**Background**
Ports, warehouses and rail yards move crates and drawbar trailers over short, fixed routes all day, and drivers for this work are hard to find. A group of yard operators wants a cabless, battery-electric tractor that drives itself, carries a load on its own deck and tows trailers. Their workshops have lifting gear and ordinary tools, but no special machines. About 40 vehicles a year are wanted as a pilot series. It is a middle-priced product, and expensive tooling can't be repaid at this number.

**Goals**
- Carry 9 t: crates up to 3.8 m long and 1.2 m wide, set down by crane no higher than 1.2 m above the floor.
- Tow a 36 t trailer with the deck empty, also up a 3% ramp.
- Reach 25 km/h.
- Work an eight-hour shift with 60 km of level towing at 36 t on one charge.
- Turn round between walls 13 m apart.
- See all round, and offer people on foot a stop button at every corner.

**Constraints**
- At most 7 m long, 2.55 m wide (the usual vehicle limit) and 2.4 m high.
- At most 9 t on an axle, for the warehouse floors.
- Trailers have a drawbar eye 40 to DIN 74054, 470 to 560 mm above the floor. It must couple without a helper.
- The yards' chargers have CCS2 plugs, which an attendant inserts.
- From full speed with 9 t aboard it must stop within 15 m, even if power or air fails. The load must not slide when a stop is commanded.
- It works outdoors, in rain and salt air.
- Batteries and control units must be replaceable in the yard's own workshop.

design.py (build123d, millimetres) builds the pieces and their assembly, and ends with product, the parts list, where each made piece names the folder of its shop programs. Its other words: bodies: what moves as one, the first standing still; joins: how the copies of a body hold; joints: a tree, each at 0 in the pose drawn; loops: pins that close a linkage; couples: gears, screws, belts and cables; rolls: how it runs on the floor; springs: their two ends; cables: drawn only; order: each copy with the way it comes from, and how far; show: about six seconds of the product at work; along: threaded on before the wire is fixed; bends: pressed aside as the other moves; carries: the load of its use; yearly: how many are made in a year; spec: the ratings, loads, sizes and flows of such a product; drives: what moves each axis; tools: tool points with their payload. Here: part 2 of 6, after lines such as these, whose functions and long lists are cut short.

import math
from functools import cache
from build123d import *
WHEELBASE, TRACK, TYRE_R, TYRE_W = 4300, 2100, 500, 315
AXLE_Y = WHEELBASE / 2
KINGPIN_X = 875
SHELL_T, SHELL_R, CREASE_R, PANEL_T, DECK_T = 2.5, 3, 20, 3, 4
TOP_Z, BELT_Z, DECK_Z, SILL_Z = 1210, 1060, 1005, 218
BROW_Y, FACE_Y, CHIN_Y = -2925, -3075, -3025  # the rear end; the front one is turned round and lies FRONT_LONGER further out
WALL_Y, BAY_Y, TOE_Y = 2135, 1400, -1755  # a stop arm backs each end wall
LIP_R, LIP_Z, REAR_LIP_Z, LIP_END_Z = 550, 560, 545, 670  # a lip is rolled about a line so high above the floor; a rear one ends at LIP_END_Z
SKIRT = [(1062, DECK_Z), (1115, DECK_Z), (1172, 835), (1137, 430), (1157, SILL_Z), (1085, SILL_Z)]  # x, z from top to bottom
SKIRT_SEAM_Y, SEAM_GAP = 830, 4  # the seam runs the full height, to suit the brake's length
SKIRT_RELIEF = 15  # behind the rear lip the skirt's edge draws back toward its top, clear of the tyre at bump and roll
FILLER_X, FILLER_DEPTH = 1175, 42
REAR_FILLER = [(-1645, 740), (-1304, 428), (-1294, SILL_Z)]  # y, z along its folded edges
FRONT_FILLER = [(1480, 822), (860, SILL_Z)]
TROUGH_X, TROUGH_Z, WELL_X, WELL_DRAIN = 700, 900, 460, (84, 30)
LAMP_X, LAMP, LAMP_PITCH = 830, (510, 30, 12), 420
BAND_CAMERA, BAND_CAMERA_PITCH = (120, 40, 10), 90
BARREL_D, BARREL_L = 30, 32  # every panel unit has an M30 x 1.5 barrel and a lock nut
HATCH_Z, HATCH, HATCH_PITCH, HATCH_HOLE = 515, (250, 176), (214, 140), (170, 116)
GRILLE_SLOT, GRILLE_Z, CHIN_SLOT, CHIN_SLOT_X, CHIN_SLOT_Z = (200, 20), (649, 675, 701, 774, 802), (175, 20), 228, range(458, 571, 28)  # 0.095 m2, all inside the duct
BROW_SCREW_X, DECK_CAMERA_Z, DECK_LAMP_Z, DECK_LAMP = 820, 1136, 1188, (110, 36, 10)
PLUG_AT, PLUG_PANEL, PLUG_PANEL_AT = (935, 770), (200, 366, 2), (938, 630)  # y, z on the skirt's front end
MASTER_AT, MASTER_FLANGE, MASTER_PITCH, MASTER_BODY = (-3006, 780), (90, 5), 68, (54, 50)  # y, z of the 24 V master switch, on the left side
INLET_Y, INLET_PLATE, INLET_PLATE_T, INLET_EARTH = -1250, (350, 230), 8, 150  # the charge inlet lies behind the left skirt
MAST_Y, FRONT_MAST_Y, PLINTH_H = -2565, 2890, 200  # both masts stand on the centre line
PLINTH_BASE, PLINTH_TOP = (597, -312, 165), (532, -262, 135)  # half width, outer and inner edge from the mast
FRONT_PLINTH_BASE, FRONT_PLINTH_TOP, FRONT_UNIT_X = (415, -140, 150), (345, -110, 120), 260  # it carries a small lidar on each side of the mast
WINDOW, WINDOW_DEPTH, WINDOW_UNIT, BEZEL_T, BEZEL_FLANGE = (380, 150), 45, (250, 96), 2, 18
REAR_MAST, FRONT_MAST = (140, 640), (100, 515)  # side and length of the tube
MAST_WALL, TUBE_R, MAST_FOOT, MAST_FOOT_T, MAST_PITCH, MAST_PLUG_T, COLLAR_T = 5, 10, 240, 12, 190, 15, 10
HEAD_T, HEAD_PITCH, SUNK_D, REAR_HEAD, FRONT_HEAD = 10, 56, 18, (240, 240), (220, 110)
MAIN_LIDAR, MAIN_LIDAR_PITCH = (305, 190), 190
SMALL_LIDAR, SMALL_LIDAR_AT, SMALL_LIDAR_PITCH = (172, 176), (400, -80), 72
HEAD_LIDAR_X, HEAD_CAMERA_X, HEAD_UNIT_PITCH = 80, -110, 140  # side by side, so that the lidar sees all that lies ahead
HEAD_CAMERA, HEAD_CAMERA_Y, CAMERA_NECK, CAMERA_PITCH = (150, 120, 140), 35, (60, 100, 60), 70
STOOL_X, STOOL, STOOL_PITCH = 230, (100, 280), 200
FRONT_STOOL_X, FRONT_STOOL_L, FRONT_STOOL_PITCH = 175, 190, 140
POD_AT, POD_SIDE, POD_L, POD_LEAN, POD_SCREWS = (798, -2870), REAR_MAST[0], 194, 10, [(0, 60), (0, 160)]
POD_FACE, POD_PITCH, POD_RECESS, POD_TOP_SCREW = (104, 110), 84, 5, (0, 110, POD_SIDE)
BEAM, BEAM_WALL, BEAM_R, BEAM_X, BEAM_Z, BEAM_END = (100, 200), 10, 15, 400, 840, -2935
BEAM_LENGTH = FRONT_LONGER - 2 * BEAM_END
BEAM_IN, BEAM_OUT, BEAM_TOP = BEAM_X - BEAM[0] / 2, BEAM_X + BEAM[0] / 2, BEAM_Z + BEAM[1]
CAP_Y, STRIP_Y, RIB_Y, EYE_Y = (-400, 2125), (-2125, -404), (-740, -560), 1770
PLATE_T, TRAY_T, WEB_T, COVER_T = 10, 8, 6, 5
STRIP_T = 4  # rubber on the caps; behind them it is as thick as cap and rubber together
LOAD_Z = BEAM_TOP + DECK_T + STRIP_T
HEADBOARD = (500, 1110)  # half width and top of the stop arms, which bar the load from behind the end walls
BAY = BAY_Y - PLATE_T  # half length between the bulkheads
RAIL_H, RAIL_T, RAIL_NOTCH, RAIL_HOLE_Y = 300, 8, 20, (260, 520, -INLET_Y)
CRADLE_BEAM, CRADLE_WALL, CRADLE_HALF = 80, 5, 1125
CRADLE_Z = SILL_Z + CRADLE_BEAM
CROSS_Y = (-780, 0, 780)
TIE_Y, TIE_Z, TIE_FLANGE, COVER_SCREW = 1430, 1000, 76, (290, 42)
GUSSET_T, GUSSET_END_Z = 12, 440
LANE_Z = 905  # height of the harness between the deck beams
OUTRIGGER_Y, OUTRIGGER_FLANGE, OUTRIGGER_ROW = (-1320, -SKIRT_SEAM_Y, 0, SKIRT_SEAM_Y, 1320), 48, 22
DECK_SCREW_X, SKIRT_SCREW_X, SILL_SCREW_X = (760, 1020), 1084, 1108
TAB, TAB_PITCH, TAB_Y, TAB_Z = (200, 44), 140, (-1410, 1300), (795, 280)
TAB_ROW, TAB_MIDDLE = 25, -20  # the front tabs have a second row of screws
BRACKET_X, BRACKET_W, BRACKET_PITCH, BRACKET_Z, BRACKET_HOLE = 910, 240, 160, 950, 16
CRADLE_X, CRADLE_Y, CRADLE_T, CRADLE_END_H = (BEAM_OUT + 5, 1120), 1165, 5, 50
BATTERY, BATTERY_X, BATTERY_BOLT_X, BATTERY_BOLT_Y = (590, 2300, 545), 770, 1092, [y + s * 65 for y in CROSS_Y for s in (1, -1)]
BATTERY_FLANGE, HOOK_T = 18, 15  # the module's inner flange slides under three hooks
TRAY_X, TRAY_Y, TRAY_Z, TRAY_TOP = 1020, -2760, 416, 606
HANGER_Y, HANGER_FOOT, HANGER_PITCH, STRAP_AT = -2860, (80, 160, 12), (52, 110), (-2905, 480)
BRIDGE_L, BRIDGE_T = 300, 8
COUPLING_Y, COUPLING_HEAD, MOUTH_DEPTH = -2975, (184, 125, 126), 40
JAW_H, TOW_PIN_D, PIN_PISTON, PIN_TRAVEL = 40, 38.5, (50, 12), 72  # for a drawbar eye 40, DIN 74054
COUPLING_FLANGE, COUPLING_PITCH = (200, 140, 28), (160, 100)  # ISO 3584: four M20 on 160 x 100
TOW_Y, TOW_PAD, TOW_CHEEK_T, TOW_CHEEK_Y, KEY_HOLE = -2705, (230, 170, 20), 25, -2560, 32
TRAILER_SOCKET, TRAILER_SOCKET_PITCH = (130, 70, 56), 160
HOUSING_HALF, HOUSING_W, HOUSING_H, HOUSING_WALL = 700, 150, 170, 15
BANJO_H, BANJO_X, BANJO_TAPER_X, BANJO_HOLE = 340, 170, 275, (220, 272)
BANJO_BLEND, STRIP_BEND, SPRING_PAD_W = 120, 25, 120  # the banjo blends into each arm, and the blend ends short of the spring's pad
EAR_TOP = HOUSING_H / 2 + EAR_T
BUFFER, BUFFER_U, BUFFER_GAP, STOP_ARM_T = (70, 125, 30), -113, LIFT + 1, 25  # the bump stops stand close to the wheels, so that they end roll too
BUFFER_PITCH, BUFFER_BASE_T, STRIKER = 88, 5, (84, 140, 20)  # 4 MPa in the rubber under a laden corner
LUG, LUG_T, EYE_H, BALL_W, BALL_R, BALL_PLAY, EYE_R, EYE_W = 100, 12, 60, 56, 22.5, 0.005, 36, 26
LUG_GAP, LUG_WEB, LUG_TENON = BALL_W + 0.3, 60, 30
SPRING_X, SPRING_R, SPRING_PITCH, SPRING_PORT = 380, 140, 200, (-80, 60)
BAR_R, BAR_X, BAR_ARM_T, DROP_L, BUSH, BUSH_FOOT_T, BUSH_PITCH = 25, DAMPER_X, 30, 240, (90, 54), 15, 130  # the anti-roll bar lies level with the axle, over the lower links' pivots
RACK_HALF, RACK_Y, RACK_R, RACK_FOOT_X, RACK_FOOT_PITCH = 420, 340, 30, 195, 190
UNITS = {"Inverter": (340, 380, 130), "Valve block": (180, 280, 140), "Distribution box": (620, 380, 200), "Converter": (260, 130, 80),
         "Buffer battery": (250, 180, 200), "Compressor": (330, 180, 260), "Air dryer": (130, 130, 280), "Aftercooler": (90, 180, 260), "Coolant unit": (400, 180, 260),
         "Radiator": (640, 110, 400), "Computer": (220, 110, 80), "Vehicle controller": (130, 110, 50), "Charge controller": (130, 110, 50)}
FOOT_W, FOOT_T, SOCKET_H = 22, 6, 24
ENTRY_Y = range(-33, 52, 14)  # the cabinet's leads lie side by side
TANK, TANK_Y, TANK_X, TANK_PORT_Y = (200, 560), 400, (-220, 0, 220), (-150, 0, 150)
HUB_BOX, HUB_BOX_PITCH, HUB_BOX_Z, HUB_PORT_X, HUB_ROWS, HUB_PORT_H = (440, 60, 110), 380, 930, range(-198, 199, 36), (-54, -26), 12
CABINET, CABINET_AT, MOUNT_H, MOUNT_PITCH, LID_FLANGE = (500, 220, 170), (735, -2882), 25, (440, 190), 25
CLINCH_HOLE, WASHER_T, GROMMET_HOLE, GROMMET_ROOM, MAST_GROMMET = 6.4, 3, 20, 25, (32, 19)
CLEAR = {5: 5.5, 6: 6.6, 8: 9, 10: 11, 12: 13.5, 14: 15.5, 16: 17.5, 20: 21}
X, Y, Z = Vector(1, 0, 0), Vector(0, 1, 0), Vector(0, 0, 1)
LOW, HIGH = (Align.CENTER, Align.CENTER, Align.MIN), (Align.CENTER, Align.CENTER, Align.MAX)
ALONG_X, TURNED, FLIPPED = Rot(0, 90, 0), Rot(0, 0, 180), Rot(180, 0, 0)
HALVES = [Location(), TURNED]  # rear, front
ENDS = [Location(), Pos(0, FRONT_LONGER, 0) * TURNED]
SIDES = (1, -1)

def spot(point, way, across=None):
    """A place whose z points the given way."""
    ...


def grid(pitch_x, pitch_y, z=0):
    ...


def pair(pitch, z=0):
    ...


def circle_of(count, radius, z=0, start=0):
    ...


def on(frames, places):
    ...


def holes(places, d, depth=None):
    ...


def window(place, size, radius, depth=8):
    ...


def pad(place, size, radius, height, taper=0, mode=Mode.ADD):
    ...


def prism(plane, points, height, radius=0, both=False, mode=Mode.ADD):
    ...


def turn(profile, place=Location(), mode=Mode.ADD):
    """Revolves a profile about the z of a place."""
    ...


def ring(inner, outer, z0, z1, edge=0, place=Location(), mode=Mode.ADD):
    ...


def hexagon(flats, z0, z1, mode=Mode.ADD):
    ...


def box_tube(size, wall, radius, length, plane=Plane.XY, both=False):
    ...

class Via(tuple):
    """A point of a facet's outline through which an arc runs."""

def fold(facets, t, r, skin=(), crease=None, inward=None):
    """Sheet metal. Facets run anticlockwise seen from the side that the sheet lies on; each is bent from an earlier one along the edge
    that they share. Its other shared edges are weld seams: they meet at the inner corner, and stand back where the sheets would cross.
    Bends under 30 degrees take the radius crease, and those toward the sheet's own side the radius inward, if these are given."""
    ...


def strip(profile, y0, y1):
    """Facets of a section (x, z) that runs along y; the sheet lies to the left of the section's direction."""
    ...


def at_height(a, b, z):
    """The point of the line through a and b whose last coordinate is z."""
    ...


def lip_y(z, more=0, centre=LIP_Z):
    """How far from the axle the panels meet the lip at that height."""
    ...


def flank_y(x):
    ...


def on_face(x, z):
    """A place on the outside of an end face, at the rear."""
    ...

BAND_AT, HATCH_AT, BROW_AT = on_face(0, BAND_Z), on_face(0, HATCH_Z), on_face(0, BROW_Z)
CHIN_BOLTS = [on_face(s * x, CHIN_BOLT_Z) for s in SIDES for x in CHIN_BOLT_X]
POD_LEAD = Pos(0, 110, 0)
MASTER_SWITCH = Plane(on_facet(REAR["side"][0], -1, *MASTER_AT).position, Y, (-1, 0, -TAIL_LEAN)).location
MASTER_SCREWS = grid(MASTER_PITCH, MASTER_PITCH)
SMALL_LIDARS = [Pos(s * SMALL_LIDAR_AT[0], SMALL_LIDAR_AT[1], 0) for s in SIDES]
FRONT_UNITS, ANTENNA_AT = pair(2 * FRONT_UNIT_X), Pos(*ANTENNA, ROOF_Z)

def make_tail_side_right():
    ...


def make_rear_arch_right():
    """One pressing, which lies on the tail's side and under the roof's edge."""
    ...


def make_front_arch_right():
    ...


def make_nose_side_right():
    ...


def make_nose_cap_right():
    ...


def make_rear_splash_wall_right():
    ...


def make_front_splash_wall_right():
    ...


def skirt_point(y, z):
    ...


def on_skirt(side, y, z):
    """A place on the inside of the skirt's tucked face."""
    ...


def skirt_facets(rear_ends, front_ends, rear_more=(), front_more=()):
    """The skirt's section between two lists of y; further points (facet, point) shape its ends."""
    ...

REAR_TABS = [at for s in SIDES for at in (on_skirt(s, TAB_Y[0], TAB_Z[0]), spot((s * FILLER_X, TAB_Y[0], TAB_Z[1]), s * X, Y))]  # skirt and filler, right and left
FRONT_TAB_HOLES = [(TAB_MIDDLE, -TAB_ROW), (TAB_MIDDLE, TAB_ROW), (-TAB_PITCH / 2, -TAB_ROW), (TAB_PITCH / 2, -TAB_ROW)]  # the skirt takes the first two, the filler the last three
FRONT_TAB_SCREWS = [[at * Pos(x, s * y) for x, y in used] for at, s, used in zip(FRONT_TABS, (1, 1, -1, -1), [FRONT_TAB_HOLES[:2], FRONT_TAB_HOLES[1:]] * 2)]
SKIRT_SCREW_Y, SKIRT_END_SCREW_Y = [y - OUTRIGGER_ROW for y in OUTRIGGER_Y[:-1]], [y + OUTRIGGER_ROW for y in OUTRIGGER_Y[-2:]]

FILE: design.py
DECK_SCREWS = [Pos(x, y + math.copysign(OUTRIGGER_ROW, y), DECK_Z + DECK_T) for y in OUTRIGGER_Y for x in DECK_SCREW_X]
LATCHES, PLUG_PANELS = ([on_skirt(s, *p) for s in SIDES] for p in (PLUG_AT, PLUG_PANEL_AT))
INLET_Z = BEAM_Z - RAIL_H / 2
PLUG_IN_PANEL = PLUG_PANELS[0].inverse() * LATCHES[0]


@cache
def make_skirt_right():
    relief = lambda z: SKIRT_RELIEF * max(z - SKIRT[2][1], 0) / (DECK_Z - SKIRT[2][1])
    lip_at = lambda z: lip_y(z, 5 + relief(z), REAR_LIP_Z) - AXLE_Y
    (_, z0), (y1, _), (y2, _) = REAR_FILLER
    gap = PANEL_T + SEAM_GAP
    rear = [TOE_Y + 20, lip_at(DECK_Z), lip_at(SKIRT[2][1]), y1 + gap, y2 + gap, y2 + gap]
    more = [(1, Via(skirt_point(lip_at(925), 925))), (2, Via(skirt_point(lip_at(805), 805))), (2, skirt_point(lip_at(z0 - 14), z0 - 14))]
    with BuildPart() as part:
        fold(skirt_facets(rear, [SKIRT_SEAM_Y - SEAM_GAP / 2] * 6, more), PANEL_T, PANEL_T + 1, crease=CREASE_R)
        holes([Pos(SKIRT_SCREW_X, y, DECK_Z) for y in SKIRT_SCREW_Y] + on(REAR_TABS[:1], pair(TAB_PITCH)), CLEAR[6], 5)
        holes([Pos(SILL_SCREW_X, y, SILL_Z) for y in CROSS_Y], CLEAR[5], 5)
    return part.part


@cache
def make_skirt_end_right():
    edge = lambda z: at_height(*FRONT_FILLER, z)[0] - 3 * PANEL_T
    flank = lambda x: flank_y(x) - 3 * PANEL_T
    front = [BAY_Y - 3 * PANEL_T, flank(SKIRT[1][0]), flank(SKIRT[2][0]), edge(SKIRT[3][1]), edge(SKIRT[4][1])]
    with BuildPart() as part:
        fold(skirt_facets([SKIRT_SEAM_Y + SEAM_GAP / 2] * 5, front, front_more=[(2, skirt_point(front[2], FRONT_FILLER[0][1] + 2))]), PANEL_T, PANEL_T + 1, crease=CREASE_R)
        holes([Pos(SKIRT_SCREW_X, y, DECK_Z) for y in SKIRT_END_SCREW_Y] + FRONT_TAB_SCREWS[0], CLEAR[6], 5)
        holes(LATCHES[:1], BARREL_D + 0.5, 5)
    return part.part


@cache
def make_plug_panel():
    """Bonded on the skirt's front end, it stiffens it round the service plug; turned over, it serves the other side."""
    with BuildPart() as part:
        pad(Location(), PLUG_PANEL[:2], 8, PLUG_PANEL[2])
        holes([PLUG_IN_PANEL], BARREL_D + 0.5)
    return part.part


def filler_flange(a, b):
    return [b, a, (a[0] - FILLER_DEPTH, *a[1:]), (b[0] - FILLER_DEPTH, *b[1:])]


@cache
def make_rear_filler_right():
    top, knee, foot = [(FILLER_X, *p) for p in REAR_FILLER]
    lip_at = lambda z: (FILLER_X, lip_y(z, 2, REAR_LIP_Z) - AXLE_Y, z)
    peak = (FILLER_X, *at_height(*REAR_FILLER[:2], REAR_FILLER[0][1] - 25))
    with BuildPart() as part:
        fold([[foot, knee, peak, lip_at(peak[2] - 4), Via(lip_at(630)), lip_at(REAR_LIP_Z), lip_at(SILL_Z)], filler_flange(foot, knee), filler_flange(knee, peak)], PANEL_T, PANEL_T)
        holes(on(REAR_TABS[1:2], pair(TAB_PITCH)), CLEAR[6], 5)
    return part.part


@cache
def make_front_filler_right():
    top, foot = [(FILLER_X, *p) for p in FRONT_FILLER]
    with BuildPart() as part:
        fold([[top, foot, (FILLER_X, top[1] + SEAM_GAP, SILL_Z), (FILLER_X, top[1] + SEAM_GAP, top[2] - SEAM_GAP)], filler_flange(top, foot)], PANEL_T, PANEL_T)
        holes(FRONT_TAB_SCREWS[1], CLEAR[6], 5)
    return part.part


@cache
def make_side_deck():
    with BuildPart() as part:
        fold(strip([(BEAM_OUT + 45, TROUGH_Z), (TROUGH_X, TROUGH_Z), (TROUGH_X, DECK_Z), (SKIRT[0][0] - SEAM_GAP, DECK_Z)], -BAY_Y + SEAM_GAP, BAY_Y - SEAM_GAP), DECK_T, DECK_T + 1)
        holes(DECK_SCREWS, CLEAR[6], 8)
    return part.part


WELL_Y, COVER_TAB_X = AXLE_Y - STOP_ARM_T / 2, 160  # a driver passes the tabs on its way to the air springs' screws
COVER_TABS = [Pos(s * COVER_TAB_X, TAB[1] / 2 - WELL_Y, TIE_Z) for s in SIDES]
COVER_SCREWS = [Pos(s * COVER_SCREW[0], -y - COVER_SCREW[1], TIE_Z + COVER_T) for y in (WEB_T, CROSS_Y[2], TIE_Y) for s in SIDES] + on(COVER_TABS, pair(TAB_PITCH, COVER_T))


@cache
def make_well_cover():
    """Closes the well between the deck beams."""
    length = WELL_Y - 2 * SEAM_GAP
    with BuildPart() as part:
        pad(Pos(0, -length / 2 - SEAM_GAP / 2, TIE_Z), (2 * (BEAM_IN - 8), length), 10, COVER_T)
        holes(COVER_SCREWS, CLEAR[6], 8)
    return part.part


# ================================================================ the left side
@cache
def make_tail_side_left():
    with BuildPart() as part:
        add(mirror(make_tail_side_right(), Plane.YZ, mode=Mode.PRIVATE))
        holes([MASTER_SWITCH], MASTER_BODY[0] + 1, 4)
        holes(on([MASTER_SWITCH], MASTER_SCREWS), CLINCH_HOLE, 4)
    return part.part


@cache
def make_rear_arch_left():
    with BuildPart() as part:
        add(mirror(make_rear_arch_right(), Plane.YZ, mode=Mode.PRIVATE))
    return part.part


@cache
def make_nose_cap_left():
    with BuildPart() as part:
        add(mirror(make_nose_cap_right(), Plane.YZ, mode=Mode.PRIVATE))
    return part.part


@cache
def make_nose_side_left():
    with BuildPart() as part:
        add(mirror(make_nose_side_right(), Plane.YZ, mode=Mode.PRIVATE))
    return part.part


@cache
def make_front_arch_left():
    with BuildPart() as part:
        add(mirror(make_front_arch_right(), Plane.YZ, mode=Mode.PRIVATE))
    return part.part


@cache
def make_rear_splash_wall_left():
    with BuildPart() as part:
        add(mirror(make_rear_splash_wall_right(), Plane.YZ, mode=Mode.PRIVATE))
    return part.part


@cache
def make_front_splash_wall_left():
    with BuildPart() as part:
        add(mirror(make_front_splash_wall_right(), Plane.YZ, mode=Mode.PRIVATE))
    return part.part


@cache
def make_skirt_left():
    with BuildPart() as part:
        add(mirror(make_skirt_right(), Plane.YZ, mode=Mode.PRIVATE))
        window(on_skirt(-1, INLET_Y, INLET_Z), HATCH_HOLE[::-1], 10)  # for the charging plug
    return part.part


@cache
def make_skirt_end_left():
    with BuildPart() as part:
        add(mirror(make_skirt_end_right(), Plane.YZ, mode=Mode.PRIVATE))
    return part.part


@cache
def make_rear_filler_left():
    with BuildPart() as part:
        add(mirror(make_rear_filler_right(), Plane.YZ, mode=Mode.PRIVATE))
    return part.part


@cache
def make_front_filler_left():
    with BuildPart() as part:
        add(mirror(make_front_filler_right(), Plane.YZ, mode=Mode.PRIVATE))
    return part.part


# ================================================================ plinths, masts and pods
PLINTH_ROOF = PLINTH_H + PANEL_T
STOOL_AT = Pos(0, -50, 0)
PLINTH_SCREWS, FRONT_PLINTH_SCREWS = on([STOOL_AT], grid(2 * STOOL_X, STOOL_PITCH)), grid(2 * FRONT_STOOL_X, FRONT_STOOL_PITCH)
WINDOW_AT = spot((0, (PLINTH_BASE[1] + PLINTH_TOP[1]) / 2, (PLINTH_H + 1) / 2), (0, 1 - PLINTH_H, PLINTH_TOP[1] - PLINTH_BASE[1]), X)
PLINTH_SIDE_Z, QUARTER = 170, Rot(0, 0, 90)
WINDOW_SCREWS = pair(WINDOW_UNIT[0] - 24)
POD_FACE_AT, POD_BACK_AT = spot((0, POD_RECESS, POD_SIDE / 2), -Y, X), Pos(0, POD_L, POD_SIDE / 2) * Rot(POD_LEAN - 90, 0, 0)


def plinth_dots(base, top):
    """Screws in the two sides and in the wall toward the deck."""
    dots = [spot((s * at_height((base[0], 1), (top[0], PLINTH_H), PLINTH_SIDE_Z)[0], -50, PLINTH_SIDE_Z), (s * (PLINTH_H - 1), 0, base[0] - top[0])) for s in SIDES]
    return on(dots + [spot((0, (base[2] + top[2]) / 2, (PLINTH_H + 1) / 2), (0, PLINTH_H - 1, base[2] - top[2]))], [Pos(0, 0, PANEL_T)])


def plinth_box(base, top, mast, screws):
    high, low = ([(x, y0, z), (x, y1, z), (-x, y1, z), (-x, y0, z)] for (x, y0, y1), z in ((top, PLINTH_H), (base, 1)))
    fold([high] + [[high[k], high[k - 1], low[k - 1], low[k]] for k in range(4)], PANEL_T, PANEL_T + 1)
    window(Pos(0, 0, PLINTH_H), (mast + 4,) * 2, 8)
    holes(on([Pos(0, 0, PLINTH_H)], screws), CLEAR[5], 5)
    holes(plinth_dots(base, top), CLINCH_HOLE, 5)


@cache
def make_plinth():
    lidars = on([Pos(0, 0, PLINTH_H)], SMALL_LIDARS)
    with BuildPart() as part:
        plinth_box(PLINTH_BASE, PLINTH_TOP, REAR_MAST[0], PLINTH_SCREWS)
        window(WINDOW_AT, WINDOW, 10)
        holes(on(lidars, grid(SMALL_LIDAR_PITCH, SMALL_LIDAR_PITCH)), CLEAR[8], 5)
        holes(lidars, 30, 5)
    return part.part


@cache
def make_front_plinth():
    units = on([Pos(0, 0, PLINTH_H)], FRONT_UNITS)
    with BuildPart() as part:
        plinth_box(FRONT_PLINTH_BASE, FRONT_PLINTH_TOP, FRONT_MAST[0], FRONT_PLINTH_SCREWS)
        holes(on(on(units, [QUARTER]), pair(HEAD_UNIT_PITCH)), CLEAR[8], 5)
        holes(units, BARREL_D + 0.5, 5)
    return part.part


def stool(length, pitch):
    box_tube((STOOL[0], PLINTH_H), MAST_WALL, TUBE_R, length / 2, Plane.XZ, both=True)
    holes([Pos(0, s * pitch / 2, PLINTH_H / 2) for s in SIDES], 5, 8)


@cache
def make_plinth_stool():
    """Carries the plinth"""
    with BuildPart() as part:
        stool(STOOL[1], STOOL_PITCH)
    return part.part


@cache
def make_front_stool():
    with BuildPart() as part:
        stool(FRONT_STOOL_L, FRONT_STOOL_PITCH)
    return part.part


@cache
def make_window_bezel():
    """The recess in the plinth, bonded in from behind."""
    x, y = WINDOW[0] / 2, WINDOW[1] / 2
    floor, rim, edge = ([(x, -v, z), (-x, -v, z), (-x, v, z), (x, v, z)] for v, z in ((y, -WINDOW_DEPTH), (y, 0), (y + BEZEL_FLANGE, 0)))
    with BuildPart() as part:
        fold([floor] + [[floor[k], floor[k - 1], rim[k - 1], rim[k]] for k in range(4)] + [[rim[k], rim[k - 1], edge[k - 1], edge[k]] for k in (1, 3)], BEZEL_T, BEZEL_T + 1)
        window(Pos(0, 0, -WINDOW_DEPTH), (WINDOW_UNIT[0] - 48, WINDOW_UNIT[1] - 24), 6)
        holes(WINDOW_SCREWS, CLEAR[5])
    return part.part


@cache
def make_pod():
    """A length of the rear mast's tube, mitred at the back."""
    with BuildPart() as part:
        box_tube((POD_SIDE,) * 2, MAST_WALL, TUBE_R, -POD_L - POD_SIDE, Plane.XZ.shift_origin((0, 0, POD_SIDE / 2)))
        split(bisect_by=Plane(POD_BACK_AT), keep=Keep.BOTTOM)
        holes([Pos(*p) for p in POD_SCREWS], 5, 8)
        holes([POD_LEAD], GROMMET_ROOM, 8)
        holes([Pos(*POD_TOP_SCREW)], 5, 8)
    return part.part


@cache
def make_pod_front():
    with BuildPart() as part:
        pad(Location(), (POD_SIDE - 2 * MAST_WALL - 0.4,) * 2, TUBE_R - MAST_WALL, -MAST_WALL)
        window(Location(), (62, 62), 6)
        holes(pair(POD_PITCH), 5)
    return part.part


@cache
def make_pod_back():
    with BuildPart() as part:
        pad(Location(), (POD_SIDE - 4, POD_SIDE - 2), TUBE_R - 2, PANEL_T)
    return part.part


@cache
def make_rear_mast():
    with BuildPart() as part:
        box_tube((REAR_MAST[0],) * 2, MAST_WALL, TUBE_R, REAR_MAST[1])
    return part.part


@cache
def make_front_mast():
    with BuildPart() as part:
        box_tube((FRONT_MAST[0],) * 2, MAST_WALL, TUBE_R, FRONT_MAST[1])
    return part.part


@cache
def make_mast_foot():
    """Bolted through the shell to the frame's bridge"""
    with BuildPart() as part:
        pad(Location(), (MAST_FOOT,) * 2, 15, MAST_FOOT_T)
        holes(grid(MAST_PITCH, MAST_PITCH), CLEAR[12])
        Hole(20)
    return part.part


def mast_plug(side):
    pad(Location(), (side - 4,) * 2, 8, MAST_PLUG_T)
    holes(grid(HEAD_PITCH, HEAD_PITCH), 8)
    Hole(15)


@cache
def make_rear_mast_plug():
    with BuildPart() as part:
        mast_plug(REAR_MAST[0])
    return part.part


@cache
def make_front_mast_plug():
    with BuildPart() as part:
        mast_plug(FRONT_MAST[0])
    return part.part


def mast_collar(side):
    pad(Location(), (side + 24,) * 2, 14, COLLAR_T)
    window(Location(), (side - 2,) * 2, TUBE_R - 1, 12)  # stretched on to the mast


@cache
def make_rear_collar():
    with BuildPart() as part:
        mast_collar(REAR_MAST[0])
    return part.part


@cache
def make_front_collar():
    with BuildPart() as part:
        mast_collar(FRONT_MAST[0])
    return part.part


HEAD_LIDAR_AT, HEAD_CAMERA_AT = Pos(HEAD_LIDAR_X, 0, 0) * QUARTER, Pos(HEAD_CAMERA_X, 0, 0)
CAMERA_SCREWS = on([QUARTER], pair(CAMERA_PITCH))
HEAD_UNIT_SCREWS = on([HEAD_LIDAR_AT], pair(HEAD_UNIT_PITCH)) + on([HEAD_CAMERA_AT], CAMERA_SCREWS)

def head_holes(screws):
    with Locations(*grid(HEAD_PITCH, HEAD_PITCH, HEAD_T)):
        CounterSinkHole(CLEAR[8] / 2, SUNK_D / 2, counter_sink_angle=90)
    holes(screws, CLEAR[8])
    Hole(15)


@cache
def make_rear_head_plate():
    with BuildPart() as part:
        pad(Location(), REAR_HEAD, 12, HEAD_T)
        head_holes(grid(MAIN_LIDAR_PITCH, MAIN_LIDAR_PITCH))
    return part.part


@cache
def make_front_head_plate():
    with BuildPart() as part:
        pad(Pos(HEAD_LIDAR_X - FRONT_HEAD[0] / 2, 0, 0), FRONT_HEAD, 12, HEAD_T)
        with Locations(HEAD_LIDAR_AT):
            Cylinder(SMALL_LIDAR[0] / 2, HEAD_T, align=LOW)
        head_holes(HEAD_UNIT_SCREWS)
    return part.part


# ================================================================ sensors and lamps (bought)
def lidar_case(size, neck_d, neck_h, rim):
    """Foot, rim and cap, and the rotor's column between them."""
    r, high = size[0] / 2, size[1]
    turn([(0, 0), (neck_d / 2, 0, 2), (neck_d / 2, neck_h), (r, neck_h, 2), (r, neck_h + rim), (r - 20, neck_h + rim), (r - 20, high - rim), (r, high - rim), (r, high, 4), (0, high)])


def lidar_window(size, neck_h, rim):
    ring(size[0] / 2 - 7, size[0] / 2 - 2, neck_h + rim, size[1] - rim)


MAIN_NECK, SMALL_NECK = (296, 8, 28), (145, 50, 18)  # foot's diameter and height, rim's height


@cache
def make_main_lidar():
    with BuildPart() as part:
        lidar_case(MAIN_LIDAR, *MAIN_NECK)
        holes(grid(MAIN_LIDAR_PITCH, MAIN_LIDAR_PITCH), 8, 16)
    return part.part


@cache
def make_main_lidar_window():
    with BuildPart() as part:
        lidar_window(MAIN_LIDAR, *MAIN_NECK[1:])
    return part.part


@cache
def make_small_lidar():
    with BuildPart() as part:
        lidar_case(SMALL_LIDAR, *SMALL_NECK)
        ring(0, SMALL_NECK[0] / 2 + 8, 0, 14, 2)
        holes(grid(SMALL_LIDAR_PITCH, SMALL_LIDAR_PITCH) + pair(HEAD_UNIT_PITCH), 8, 13)
    return part.part


@cache
def make_small_lidar_window():
    with BuildPart() as part:
        lidar_window(SMALL_LIDAR, *SMALL_NECK[1:])
    return part.part


@cache
def make_antenna():
    with BuildPart() as part:
        barrel()
        turn([(0, 0), (24, 0), (24, 6, 2), (12, 8), (10, 48, 4), (0, 48)])
    return part.part


def lens(place, r, high):
    turn([(0, 0), (r, 0), (r, high, 1), (r - 4, high), (r - 5, high - 2), (0, high - 1)], place)


@cache
def make_head_camera():
    wide, deep, high = HEAD_CAMERA
    with BuildPart() as part:
        pad(Location(), CAMERA_NECK[:2], 12, CAMERA_NECK[2])
        pad(Pos(0, HEAD_CAMERA_Y, CAMERA_NECK[2]), (wide, deep), 14, high)
        for x in (-42, 0, 42):
            lens(spot((x, HEAD_CAMERA_Y - deep / 2, CAMERA_NECK[2] + high / 2), -Y), 18, 10)
        holes(CAMERA_SCREWS, 8, 16)
    return part.part


@cache
def make_window_unit():
    with BuildPart() as part:
        pad(Location(), WINDOW_UNIT, 8, 4)
        pad(Location(), (WINDOW_UNIT[0] - 50, WINDOW_UNIT[1] - 26), 6, -35)
        for x, r in ((-70, 20), (0, 30), (70, 20)):
            lens(Pos(x, 0, 4), r, 18)
        holes(WINDOW_SCREWS, CLEAR[5])
    return part.part


@cache
def make_pod_camera():
    with BuildPart() as part:
        pad(Location(), POD_FACE, 8, 3)
        pad(Location(), (60, 60), 6, -40)
        lens(Pos(0, 0, 3), 24, 6)
        holes(pair(POD_PITCH), CLEAR[5])
    return part.part


@cache
def make_lamp():
    with BuildPart() as part:
        pad(Location(), LAMP[:2], 8, LAMP[2], taper=8)
        holes(pair(LAMP_PITCH), 5, 10)
    return part.part


@cache
def make_band_camera():
    with BuildPart() as part:
        pad(Location(), BAND_CAMERA[:2], 8, BAND_CAMERA[2] + 1)
        for x in (-22, 22):
            lens(Pos(x, 0, BAND_CAMERA[2]), 15, 5)
        holes(pair(BAND_CAMERA_PITCH), 5, 10)
    return part.part


def barrel():
    turn([(0, 0), (BARREL_D / 2, 0), (BARREL_D / 2, -BARREL_L, 1), (0, -BARREL_L)])


@cache
def make_corner_camera():
    with BuildPart() as part:
        barrel()
        lens(Location(), 31, 12)
    return part.part


@cache
def make_sonar():
    with BuildPart() as part:
        barrel()
        turn([(0, 0), (48, 0), (48, 8, 3), (38, 8), (34, 3), (20, 3), (20, 7, 1), (0, 7)])
    return part.part


@cache
def make_brow_camera():
    with BuildPart() as part:
        barrel()
        pad(Location(), (170, 84), 24, 8, taper=25)
        lens(Pos(0, 0, 8), 26, 10)
    return part.part


@cache
def make_stop_button():
    with BuildPart() as part:
        barrel()
        turn([(0, 0), (28, 0), (28, 4, 2), (12, 4), (12, 8), (20, 8), (20, 16, 4), (0, 17)])
    return part.part


@cache
def make_round_cap():
    """A lamp or a button."""
    with BuildPart() as part:
        barrel()
        turn([(0, 0), (21, 0), (21, 5, 2), (15, 5), (14, 7), (0, 8)])
    return part.part


@cache
def make_side_marker():
    with BuildPart() as part:
        barrel()
        pad(Location(), (160, 70), 16, 14, taper=15)
    return part.part


@cache
def make_marker_lens():
    with BuildPart() as part:
        pad(Location(), (66, 44), 8, 6, taper=15)
    return part.part


@cache
def make_top_marker():
    with BuildPart() as part:
        barrel()
        pad(Location(), (72, 56), 10, 16, taper=12)
    return part.part


@cache
def make_service_plug():
    """It closes the loop of its battery module's contactors; drawn and padlocked, it keeps them open."""
    with BuildPart() as part:
        barrel()
        pad(Location(), (96, 56), 16, 6, taper=20)
        ring(0, 18, 6, 10, 2)
    return part.part


@cache
def make_key_switch():
    with BuildPart() as part:
        barrel()
        turn([(0, 0), (21, 0), (21, 5, 2), (13, 5), (13, 9, 1), (0, 9)])
        pad(Pos(0, 0, 9), (10, 2.5), 0.5, -7, mode=Mode.SUBTRACT)
    return part.part


MASTER_STUDS = [(16, -8), (-16, -8), (0, 16)]  # from the batteries, to the distribution box, and the leading contact


@cache
def make_master_switch():
    with BuildPart() as part:
        pad(Location(), (MASTER_FLANGE[0],) * 2, 8, MASTER_FLANGE[1])
        ring(0, MASTER_BODY[0] / 2, -MASTER_BODY[1], 18, 2)
        pad(Pos(0, 0, 18), (14, 60), 5, 16, taper=5)
        holes([spot((0, 18, 26), X)], 8)  # for a padlock
        with Locations(*[(x, y, -MASTER_BODY[1]) for x, y in MASTER_STUDS]):
            Cylinder(6, SOCKET_H, align=HIGH)
        holes(MASTER_SCREWS, CLEAR[5])
    return part.part


@cache
def make_deck_lamp():
    with BuildPart() as part:
        barrel()
        pad(Location(), DECK_LAMP[:2], 4, DECK_LAMP[2], taper=5)
    return part.part


@cache
def make_barrel_nut():
    with BuildPart() as part:
        hexagon(36, 0, 6)
        Hole(BARREL_D / 2)
    return part.part


def hatch_unit(depth, pitch=HATCH_PITCH):
    """A unit that sits in a window, on a flange behind the plate."""
    pad(Location(), (HATCH[0], HATCH[1] - 8), 8, -12)
    pad(Location(), (130, 100), 12, -depth)
    holes(grid(*pitch), 8)


INLET_PILOT_Y, INLET_PITCH = 32, (214, 80)


@cache
def make_charge_inlet():
    with BuildPart() as part:
        hatch_unit(100, INLET_PITCH)
        pad(Location(), (110, 96), 14, 3)  # flap over the CCS2 face
        pad(Pos(0, -12, 3), (56, 44), 8, 2.5, taper=15)
        with Locations(*pair(60, -100)):
            Cylinder(14, SOCKET_H, align=HIGH)
        with Locations(*[(0, s * INLET_PILOT_Y, -100) for s in SIDES]):  # pilot and earth
            Cylinder(8, SOCKET_H, align=HIGH)
    return part.part


@cache
def make_radar():
    with BuildPart() as part:
        hatch_unit(30)
        pad(Location(), (140, 96), 14, 5, taper=10)
    return part.part


# ================================================================ frame
@cache
def make_deck_beam():
    with BuildPart() as part:
        box_tube(BEAM, BEAM_WALL, BEAM_R, BEAM_LENGTH / 2, Plane.XZ, both=True)
    return part.part


@cache
def make_beam_cap():
    """Wear cap under the load."""
    half, length = BEAM[0] / 2 + 0.5, CAP_Y[1] - CAP_Y[0]
    with BuildPart() as part:
        fold(strip([(-half, -30), (-half, 0), (half, 0), (half, -80)], -length / 2, length / 2), DECK_T, DECK_T + 1)
    return part.part


@cache
def make_load_strip():
    with BuildPart() as part:
        pad(Location(), (BEAM[0] - 2 * BEAM_R, STRIP_Y[1] - STRIP_Y[0]), 6, LOAD_Z - BEAM_TOP)
    return part.part


@cache
def make_cap_strip():
    """With the load strip it gives the load rubber to stand on from end to end"""
    with BuildPart() as part:
        pad(Location(), (BEAM[0] - 2 * BEAM_R, CAP_Y[1] - CAP_Y[0]), 6, STRIP_T)
    return part.part


@cache
def make_lashing_rib():
    with BuildPart() as part:
        prism(Plane.XZ, [(0, 0), (42, 20), (42, 100), (0, 120)], PLATE_T / 2, both=True)
        holes([spot((20, 0, 60), Y)], 20)
    return part.part


@cache
def make_lashing_eye():
    with BuildPart() as part:
        prism(Plane.XZ, [(0, -70), (42, -45), (42, -15), (28, -5), (0, -5)], PLATE_T / 2, both=True)
        holes([spot((20, 0, -30), Y)], 20)
    return part.part


@cache
def make_rail():
    """The web of a welded channel under each deck beam"""
    web, middle = BEAM_OUT - RAIL_T, BEAM_Z - RAIL_H / 2
    with BuildPart() as part:
        with Locations(spot((web, 0, middle), X, Y)):
            Box(2 * BAY, RAIL_H - 2 * RAIL_T, RAIL_T, align=LOW)
        holes([spot((BEAM_OUT, s * y, middle), X) for y in RAIL_HOLE_Y for s in SIDES], 90, RAIL_T)
    return part.part


@cache
def make_rail_flange():
    with BuildPart() as part:
        Box(BEAM[0], 2 * BAY, RAIL_T)
    return part.part


def deck_web(foot):
    """A web between the deck beams, with a way for the harness."""
    prism(Plane.XZ.offset(-WEB_T), [(-BEAM_IN, foot), (BEAM_IN, foot), (BEAM_IN, TIE_Z - WEB_T), (-BEAM_IN, TIE_Z - WEB_T)], WEB_T)
    window(spot((0, 0, LANE_Z), Y, X), (2 * BEAM_IN - 50, 84), 20)


@cache
def make_tie_flange():
    """On each web between the deck beams; it takes the well cover"""
    with BuildPart() as part:
        with Locations((0, WEB_T - TIE_FLANGE / 2, TIE_Z)):
            Box(2 * BEAM_IN, TIE_FLANGE, WEB_T, align=HIGH)
        holes([Pos(s * COVER_SCREW[0], -COVER_SCREW[1], TIE_Z) for s in SIDES], 6, 8)
    return part.part


@cache
def make_cross_member():
    with BuildPart() as part:
        deck_web(CRADLE_Z)
        window(spot((0, 0, 565), Y, X), (560, 430), 130)
    return part.part


@cache
def make_deck_tie():
    with BuildPart() as part:
        deck_web(BEAM_Z)
    return part.part


@cache
def make_bulkhead():
    """Closes the battery bays and takes the links"""
    tab = [(skirt_point(0, z)[0] - WEB_T, z) for z in (TAB_Z[0] - 25, TAB_Z[0] + 25)]
    side, nose = CRADLE_X[1], FILLER_X - WEB_T
    half = [(side, SILL_Z), (nose, TAB_Z[1] - 30), (nose, TAB_Z[1] + 30), (side, TAB_Z[1] + 80), (side, tab[0][1]), *tab, (SKIRT[1][0] - 12, DECK_Z - 3),
            (TROUGH_X + 10, DECK_Z - 3), (TROUGH_X + 10, TROUGH_Z - 3), (BEAM_OUT, TROUGH_Z - 3), (BEAM_OUT, BEAM_Z)]
    with BuildPart() as part:
        prism(Plane.XZ, half + [(-x, z) for x, z in reversed(half)], PLATE_T)
        window(spot((0, 0, 560), Y, X), (360, 240), 60, 12)
        holes([spot((s * BRACKET_X + x * BRACKET_PITCH / 2, 0, BRACKET_Z), Y) for s in SIDES for x in SIDES], 12, 12)
        holes([spot((s * BAR_X, 0, TYRE_R + z * BUSH_PITCH / 2), Y) for s in SIDES for z in SIDES], CLEAR[16], 12)
    return part.part


@cache
def make_cradle_beam():
    with BuildPart() as part:
        box_tube((CRADLE_BEAM,) * 2, CRADLE_WALL, TUBE_R, CRADLE_HALF, Plane.YZ, both=True)
        holes(pair(2 * SILL_SCREW_X, -CRADLE_BEAM / 2), 5, 8)
    return part.part


LINK_BAR_HALF = BEAM_OUT - RAIL_T


@cache
def make_link_bar():
    """Behind the bulkhead, it takes the wishbone's thrust to the rails"""
    with BuildPart() as part:
        box_tube((CRADLE_BEAM,) * 2, CRADLE_WALL, TUBE_R, LINK_BAR_HALF, Plane.YZ, both=True)
    return part.part


@cache
def make_link_gusset():
    """A shear panel under the rail, from the bulkhead to the first rail stiffener"""
    end = BAY + CROSS_Y[0] + PLATE_T
    with BuildPart() as part:
        prism(Plane.YZ, [(0, CRADLE_Z), (CRADLE_BEAM - 10, CRADLE_Z), (end, GUSSET_END_Z), (end, BEAM_Z - RAIL_H), (0, BEAM_Z - RAIL_H)], GUSSET_T / 2, both=True)
    return part.part


@cache
def make_rail_stiffener():
    """Fills the rail over a link gusset's end, and takes its lift to the web and the cross member"""
    web, top, foot = BEAM_OUT - RAIL_T, BEAM_Z - RAIL_T, BEAM_Z - RAIL_H + RAIL_T
    with BuildPart() as part:
        prism(Plane.XZ, [(BEAM_IN, foot), (web - RAIL_NOTCH, foot), (web, foot + RAIL_NOTCH), (web, top - RAIL_NOTCH), (web - RAIL_NOTCH, top), (BEAM_IN, top)], PLATE_T / 2, both=True)
    return part.part


OUTRIGGER_X = (TROUGH_X + 10, SKIRT[1][0] - 10)


@cache
def make_outrigger():
    (inner, outer), top, foot = OUTRIGGER_X, DECK_Z - WEB_T, BEAM_Z + BEAM_R
    with BuildPart() as part:
        prism(Plane.XZ.offset(OUTRIGGER_FLANGE), [(outer, top), (inner, top), (inner, TROUGH_Z), (BEAM_OUT, TROUGH_Z), (BEAM_OUT, foot), (inner + 40, foot), (outer, 930)], WEB_T)
    return part.part


@cache
def make_outrigger_flange():
    """It takes the side deck and the skirt"""
    inner, outer = OUTRIGGER_X
    with BuildPart() as part:
        with Locations(((inner + outer) / 2, -WEB_T / 2, DECK_Z)):
            Box(outer - inner, 2 * OUTRIGGER_FLANGE + WEB_T, WEB_T, align=HIGH)
        holes([Pos(x, s * OUTRIGGER_ROW, DECK_Z) for x in (*DECK_SCREW_X, SKIRT_SCREW_X) for s in SIDES], 6, 8)
    return part.part


@cache
def make_panel_tab():
    with BuildPart() as part:
        pad(Location(), TAB, 5, -WEB_T)
        holes(pair(TAB_PITCH), 6)
    return part.part


@cache
def make_front_tab():
    half, low, high = TAB[0] / 2, -TAB_ROW - TAB[1] / 2, TAB_ROW + TAB[1] / 2
    with BuildPart() as part:
        prism(Plane.XY, [(-half, low), (half, low), (half, low + TAB[1]), (TAB_MIDDLE + 20, high), (TAB_MIDDLE - 20, high), (-half, low + TAB[1])], -WEB_T, radius=5)
        holes([Pos(*p) for p in FRONT_TAB_HOLES], 6)
    return part.part


BATTERY_Z = CRADLE_Z + CRADLE_T
BATTERY_BOLTS = [Pos(BATTERY_BOLT_X, y, BATTERY_Z) for y in BATTERY_BOLT_Y]


@cache
def make_battery_cradle():
    """The module slides in on it, between two end bars"""
    with BuildPart() as part:
        with Locations((sum(CRADLE_X) / 2, 0, BATTERY_Z)):
            Box(CRADLE_X[1] - CRADLE_X[0], 2 * (CRADLE_Y + CRADLE_T), CRADLE_T, align=HIGH)
        holes(BATTERY_BOLTS, CLEAR[12], 8)
    return part.part


@cache
def make_cradle_end():
    with BuildPart() as part:
        Box(CRADLE_X[1] - CRADLE_X[0], CRADLE_T, CRADLE_END_H)
    return part.part


@cache
def make_battery_hook():
    """Stands on a cradle beam, stops the module and holds its inner flange down"""
    edge, top = BATTERY_X - BATTERY[0] / 2 - BATTERY_FLANGE - 2, BATTERY_Z + PLATE_T + 0.5
    with BuildPart() as part:
        prism(Plane.XZ, [(edge - 85, CRADLE_Z), (edge - 1, CRADLE_Z), (edge - 1, top), (edge + 12, top), (edge + 18, top + 4), (edge + 18, top + 30), (edge - 30, top + 30), (edge - 85, CRADLE_Z + 15)], HOOK_T / 2, both=True)
    return part.part


def unit_feet(name, z=0):
    length, width, _ = UNITS[name]
    return grid(length - 40, width + FOOT_W + 4, z)


PAN_UNITS = {"Inverter": on(HALVES, [Pos(130, -1065, SILL_Z)]), "Valve block": on(HALVES, [Pos(-220, -1065, SILL_Z)]),
             "Distribution box": [Pos(0, -500, SILL_Z)], "Converter": [Pos(s * 170, -170, SILL_Z) for s in SIDES]}
TANKS = [Pos(x, TANK_Y, SILL_Z) for x in TANK_X]
TANK_FEET = [Pos(0, s * (TANK[1] / 2 + 25), 0) for s in SIDES]
PAN_SCREWS = [at for name, places in PAN_UNITS.items() for at in on(places, unit_feet(name))] + on(TANKS, TANK_FEET)
TRAY_UNITS = {"Buffer battery": [Pos(x, -2888, TRAY_Z) for x in (-575, -865)], "Charge controller": [Pos(-240, -2850, TRAY_Z)], "Compressor": [ENDS[1] * Pos(610, -2888, TRAY_Z)],
              "Air dryer": [ENDS[1] * Pos(850, -2888, TRAY_Z)], "Aftercooler": [ENDS[1] * Pos(970, -2888, TRAY_Z)], "Coolant unit": [ENDS[1] * Pos(-700, -2888, TRAY_Z)], "Radiator": [ENDS[1] * Pos(0, -2853, TRAY_Z)]}
TRAY_SCREWS = [at for name, places in TRAY_UNITS.items() for at in on(places, unit_feet(name))]
LUG_BARREL = (22, 0, 24)
EARTH_POINTS = [Pos(268, STRAP_AT[0] + LUG_BARREL[0], TRAY_Z), Pos(0, -180, SILL_Z) * Rot(0, 0, -90)]
INLET_AT = spot((-CRADLE_X[1], INLET_Y, INLET_Z), -X, Z)
HANGER_EARTH = spot((-PLATE_T / 2, *STRAP_AT), -X, Y)  # for the tray's strap, on a masked seat
INLET_LUG = spot((INLET_PLATE_T - CRADLE_X[1], INLET_Y - INLET_PILOT_Y - LUG_BARREL[0], INLET_Z - INLET_EARTH), X, Y)
FRAME_EARTHS = [EARTH_POINTS[1], INLET_LUG, Pos(BEAM_X, 0, 0) * HANGER_EARTH]
HANGER_FEET = [Pos(s * BEAM_X, HANGER_Y, TRAY_Z) for s in SIDES]
TRAY_BOLTS = on(HANGER_FEET, grid(*HANGER_PITCH))
MOUNTS = on([Pos(*CABINET_AT, TRAY_Z)], grid(*MOUNT_PITCH))


@cache
def make_belly_pan():
    with BuildPart() as part:
        pad(Pos(0, 0, SILL_Z), (2 * BEAM_OUT, 2 * BAY - 20), 20, -TRAY_T)
        holes(PAN_SCREWS + EARTH_POINTS[1:], 8)
        holes([Pos(s * 400, y, SILL_Z) for s in SIDES for y in (-1065, -390, 390, 1065)], 20)  # drains
    return part.part


def end_tray(end, screws):
    """Bolted under its hangers: with its leads unplugged, it comes down with all its units for service."""
    with Locations(end * Pos(0, (CHIN_Y + TRAY_Y) / 2, TRAY_Z)):
        Box(2 * TRAY_X, TRAY_Y - CHIN_Y, TRAY_T, align=HIGH)
    holes(screws, 8, 10)
    holes(on([end], TRAY_BOLTS), CLEAR[12], 10)


def tray_wall(end, hatch_hole):
    """Stands on a tray's outer edge, and backs the shell's chin."""
    with Locations(end * Pos(0, CHIN_Y + TRAY_T / 2, TRAY_Z)):
        Box(2 * TRAY_X, TRAY_T, TRAY_TOP - TRAY_Z, align=LOW)
    window(end * HATCH_AT, HATCH_HOLE, 10, 12)
    holes(on([end * HATCH_AT], grid(*HATCH_PITCH)), hatch_hole, 12)
    holes(on([end], CHIN_BOLTS), CLEAR[12], 12)


@cache
def make_rear_tray():
    with BuildPart() as part:
        end_tray(ENDS[0], [at for at in TRAY_SCREWS if at.position.Y < 0] + MOUNTS + EARTH_POINTS[:1])
    return part.part


@cache
def make_rear_tray_wall():
    with BuildPart() as part:
        tray_wall(ENDS[0], 8)
    return part.part


@cache
def make_front_tray():
    with BuildPart() as part:
        end_tray(ENDS[1], [at for at in TRAY_SCREWS if at.position.Y > 0])
    return part.part


@cache
def make_front_tray_wall():
    with BuildPart() as part:
        tray_wall(ENDS[1], CLEAR[8])
        for s in SIDES:  # behind the grille's lower slots
            window(ENDS[1] * on_face(s * CHIN_SLOT_X, (CHIN_SLOT_Z[0] + CHIN_SLOT_Z[-1]) / 2), (CHIN_SLOT[0], CHIN_SLOT_Z[-1] - CHIN_SLOT_Z[0] + CHIN_SLOT[1]), 8, 12)
    return part.part


@cache
def make_tray_hanger():
    foot, inner = TRAY_Z + HANGER_FOOT[2], 2 * HANGER_Y - BEAM_END
    with BuildPart() as part:
        prism(Plane.YZ, [(BEAM_END, foot), (inner, foot), (inner, BEAM_Z), (BEAM_END, BEAM_Z), (BEAM_END - 20, BEAM_Z - 120), (BEAM_END - 20, foot + 60)], PLATE_T / 2, both=True)
        window(spot((0, CABINET_AT[1] + ENTRY_Y[3], 580), X, Y), (104, 100), 20)
        holes([HANGER_EARTH], 8)
    return part.part


@cache
def make_hanger_foot():
    with BuildPart() as part:
        pad(Location(), HANGER_FOOT[:2], 6, HANGER_FOOT[2])
        holes(grid(*HANGER_PITCH), 12)
    return part.part


@cache
def make_beam_end_plate():
    """Ties the deck beams and carries the sensor hub"""
    with BuildPart() as part:
        pad(spot((0, BEAM_END, BEAM_Z + BEAM[1] / 2), -Y, X), (2 * BEAM_OUT - 10, BEAM[1] - 10), 12, PLATE_T)
        holes(on([spot((0, BEAM_END, HUB_BOX_Z), -Y, X)], pair(HUB_BOX_PITCH)), CLEAR[8])
        holes([spot((s * BEAM_X, BEAM_END, BEAM_Z + 40), Y) for s in SIDES], 12)  # vents
    return part.part


@cache
def make_mast_bridge():
    with BuildPart() as part:
        with Locations((0, 0, TOP_Z)):
            Box(2 * BEAM_X + BRIDGE_T, BRIDGE_L, BRIDGE_T, align=HIGH)
        holes(grid(MAST_PITCH, MAST_PITCH, TOP_Z), CLEAR[12], 10)
        holes(on([Pos(0, 0, TOP_Z)], [Location(), *FRONT_UNITS]), 40, 10)
    return part.part


@cache
def make_bridge_leg():
    """Stands on a deck beam, under a mast's bridge"""
    with BuildPart() as part:
        with Locations((0, 0, BEAM_TOP)):
            Box(BRIDGE_T, BRIDGE_L, TOP_Z - BRIDGE_T - BEAM_TOP, align=LOW)
        window(spot((0, SMALL_LIDAR_AT[1], BEAM_TOP + 60), X, Y), (50, 50), 10)  # leads from the roof come in here
    return part.part


SPRING_SCREWS = circle_of(2, SPRING_PITCH / 2, start=20)  # turned aside, so that a driver passes the stop arm


@cache
def make_spring_seat():
    with BuildPart() as part:
        Cylinder(SPRING_R - 10, PLATE_T, align=LOW)
        holes(SPRING_SCREWS, CLEAR[12])
        holes([Pos(SPRING_PORT[0], s * SPRING_PORT[1], 0) for s in SIDES], 30)
    return part.part


@cache
def make_lug():
    """A pair of these, on the tenons of a web, makes the clevis of each ball joint"""
    with BuildPart() as part:
        with BuildSketch():
            with BuildLine():
                tip = CenterArc((0, 0), 32, -72, 144)
                Polyline(tip @ 1, (-EYE_H, LUG / 2), (-EYE_H, -LUG / 2), tip @ 0)
            make_face()
            with Locations((-EYE_H, 0)):
                Rectangle(2 * (LUG_T + 0.2), LUG_TENON + 0.2, mode=Mode.SUBTRACT)
        extrude(amount=LUG_T)
        Hole(10)
    return part.part


@cache
def make_lug_web():
    """Its shoulders set the gap between two lugs"""
    with BuildPart() as part:
        with BuildSketch(Plane.YZ.offset(-EYE_H)):
            Rectangle(LUG_WEB, LUG_GAP)
            Rectangle(LUG_TENON, LUG_GAP + 2 * LUG_T - 6)
        extrude(amount=LUG_T)
    return part.part


STRIKER_Z = TYRE_R + EAR_TOP + BUFFER[2] + BUFFER_GAP


@cache
def make_stop_arm():
    """One plate across the vehicle, saddled over both deck beams, so that the buffers' moments meet in it and not in the beams' walls.
    Its top stands behind the end wall, as the load's headboard"""
    x, foot, half_foot = KINGPIN_X + BUFFER_U, STRIKER_Z + STRIKER[2], BUFFER[0] / 2
    half = [(x - 110, BEAM_Z), (x - half_foot, foot), (x + half_foot, foot), (x + half_foot, BEAM_Z + 45), HEADBOARD]
    with BuildPart() as part:
        prism(Plane.XZ, half + [(-x, z) for x, z in reversed(half)], STOP_ARM_T / 2, both=True)
        for s in SIDES:
            window(spot((s * BEAM_X, 0, BEAM_Z), Y, X), (BEAM[0] + 1, 2 * BEAM[1]), BEAM_R, STOP_ARM_T)
        window(spot((0, 0, LANE_Z + 2), Y, X), (2 * BEAM_IN - 50, 70), 20, STOP_ARM_T)
    return part.part


@cache
def make_striker():
    """Under the stop arm's foot, it meets the whole top of the buffer"""
    with BuildPart() as part:
        pad(Location(), STRIKER[:2], 12, STRIKER[2])
    return part.part


@cache
def make_inlet_plate():
    """Stands on the rear bulkhead, and carries the charge inlet"""
    middle = INLET_PLATE[1] / 2 - BAY - INLET_Y
    with BuildPart() as part:
        pad(Pos(0, middle, 0), INLET_PLATE, 5, -INLET_PLATE_T)
        window(Location(), HATCH_HOLE, 10, 12)
        holes(grid(*INLET_PITCH), CLEAR[8])
        holes([INLET_AT.inverse() * INLET_LUG], 8)
    return part.part


# ================================================================ towing
TOW_AT, COUPLING_AT = Pos(0, TOW_Y, HATCH_Z), Pos(0, COUPLING_Y, HATCH_Z)
TOW_BOLTS = on([spot((0, BEAM_WALL - BEAM[0] / 2, 0), Y, X)], grid(*COUPLING_PITCH))
TRAILER_SOCKET_AT, TRAILER_SOCKET_SCREWS = Pos(0, 0, -BEAM[1] / 2), on(pair(TRAILER_SOCKET_PITCH), [FLIPPED])
FLANGE_Y = TOW_Y - BEAM[0] / 2 - TOW_PAD[2] - COUPLING_Y
FLANGE_HOLES = on([spot((0, FLANGE_Y, 0), Y, X)], grid(*COUPLING_PITCH))
VALVE_TOP = 85
COUPLING_PORTS = [(-25, 110, VALVE_TOP), (25, 110, VALVE_TOP), (-20, 150, VALVE_TOP), (20, 150, VALVE_TOP)]  # air and signal: in, and on to the trailer
TRAILER_PORTS = [(x, TRAILER_SOCKET[1] / 2, -TRAILER_SOCKET[2] / 2) for x, _, _ in COUPLING_PORTS[2:]]


@cache
def make_tow_beam():
    """A length of the deck beams' tube. The coupling's screws go in through its front wall"""
    with BuildPart() as part:
        box_tube(BEAM, BEAM_WALL, BEAM_R, BEAM_OUT, Plane.YZ, both=True)
        holes(TOW_BOLTS, CLEAR[20], 2 * BEAM_WALL)
        holes(on(TOW_BOLTS, [Pos(0, 0, BEAM[0] - BEAM_WALL)]), KEY_HOLE, 2 * BEAM_WALL)
        holes(on([TRAILER_SOCKET_AT], TRAILER_SOCKET_SCREWS), 8, 2 * BEAM_WALL)
    return part.part


@cache
def make_tow_pad():
    """Spreads the coupling's pull to the tow beam's corners"""
    with BuildPart() as part:
        pad(Location(), TOW_PAD[:2], 15, TOW_PAD[2])
        holes(grid(*COUPLING_PITCH), CLEAR[20])
    return part.part


@cache
def make_tow_cheek():
    """Hangs one end of the tow beam from a deck beam's outer wall, and bears the drawbar's side pull in a turn"""
    back, front, foot, top = TOW_Y - BEAM[0] / 2, TOW_Y + BEAM[0] / 2, HATCH_Z - BEAM[1] / 2, BEAM_TOP - BEAM_R - 5
    with BuildPart() as part:
        prism(Plane.YZ, [(back, foot), (front + 10, foot), (TOW_CHEEK_Y, BEAM_Z), (TOW_CHEEK_Y, top), (back, top)], TOW_CHEEK_T / 2, radius=10, both=True)
    return part.part


PISTON_Z = COUPLING_HEAD[2] / 2 + 3

@cache
def make_coupling():
    """Funnel and jaw, the pin's cylinder, and the sprung shank with its valve box and flange; the origin lies on the pin's axis."""
    (wide, deep, high), (mouth_x, mouth_z), lid = COUPLING_HEAD, (size / 2 - 1 for size in HATCH_HOLE), PISTON_Z + PIN_PISTON[1] + PIN_TRAVEL
    with BuildPart() as part:
        pad(spot((0, -MOUTH_DEPTH, 0), Y, X), (wide, high), 10, deep)
        ring(0, 50, deep - MOUTH_DEPTH, FLANGE_Y, place=spot((0, 0, 0), Y))
        pad(spot((0, FLANGE_Y, 0), Y, X), COUPLING_FLANGE[:2], 18, -COUPLING_FLANGE[2])
        ring(0, PIN_PISTON[0] / 2 + 8, 0, lid + 12, 3)
        pad(Pos(0, 130, VALVE_TOP), (110, 70), 8, -50)
        with Locations(*COUPLING_PORTS):
            Cylinder(8, SOCKET_H, align=LOW)
        with BuildPart(mode=Mode.SUBTRACT):  # the funnel leads the eye to the pin
            side = [(-MOUTH_DEPTH, mouth_z), (-3, JAW_H / 2), (55, JAW_H / 2)]
            prism(Plane.YZ, side + [(y, -z) for y, z in reversed(side)], mouth_x, both=True)
            plan = [(mouth_x, -MOUTH_DEPTH), (mouth_x, 0), (25, 55)]
            prism(Plane.XY, plan + [(-x, y) for x, y in reversed(plan)], high, both=True, mode=Mode.INTERSECT)
        turn([(0, -high), (TOW_PIN_D / 2 + 0.1, -high), (TOW_PIN_D / 2 + 0.1, PISTON_Z), (PIN_PISTON[0] / 2 + 0.05, PISTON_Z), (PIN_PISTON[0] / 2 + 0.05, lid), (0, lid)], mode=Mode.SUBTRACT)
        holes(FLANGE_HOLES, 20, COUPLING_FLANGE[2])
    return part.part


@cache
def make_coupling_pin():
    """With its piston, down and locked."""
    tip = JAW_H / 2 + 2 - PIN_TRAVEL
    with BuildPart() as part:
        turn([(0, tip), (TOW_PIN_D / 2, tip, 4), (TOW_PIN_D / 2, PISTON_Z), (PIN_PISTON[0] / 2, PISTON_Z), (PIN_PISTON[0] / 2, PISTON_Z + PIN_PISTON[1], 1), (0, PISTON_Z + PIN_PISTON[1])])
    return part.part


@cache
def make_trailer_socket():
    """Hangs under the tow beam: two air lines and the trailer's plug"""
    wide, deep, high = TRAILER_SOCKET
    with BuildPart() as part:
        pad(Location(), (TRAILER_SOCKET_PITCH + 24, deep), 8, -FOOT_T)
        pad(Location(), (wide, deep), 8, -high)
        for x, r in ((-42, 13), (0, 22), (42, 13)):
            ring(r - 5, r, 0, 14, 1, spot((x, -deep / 2, -high / 2 - 2), -Y))
        with Locations(*[spot(p, Y) for p in TRAILER_PORTS]):
            Cylinder(8, SOCKET_H, align=LOW)
        holes(TRAILER_SOCKET_SCREWS, CLEAR[8])
    return part.part


# ================================================================ axle housing
BANJO = [(-HOUSING_HALF, HOUSING_H / 2), (-BANJO_TAPER_X, HOUSING_H / 2), (-BANJO_X, BANJO_H / 2), (BANJO_X, BANJO_H / 2), (BANJO_TAPER_X, HOUSING_H / 2), (HOUSING_HALF, HOUSING_H / 2)]
RACK_BOLTS = [(s * RACK_FOOT_X, z * RACK_FOOT_PITCH / 2) for s in SIDES for z in SIDES]
DOME = [(0, 72), (75, 72), (138, 0), (157, 0)]  # inside of the differential cover: 8 clear of the crown wheel's tips, at R132
DOME_T, DOME_R = 3, 20


def axle_side(bolts, d):
    with BuildSketch() as outline:
        Polygon(*BANJO, *[(-x, -z) for x, z in BANJO], align=None)
        fillet(outline.vertices().filter_by(lambda v: math.isclose(abs(v.X), BANJO_TAPER_X)), BANJO_BLEND)
    extrude(outline.sketch, HOUSING_WALL)
    holes([Pos(*p) for p in bolts], d)
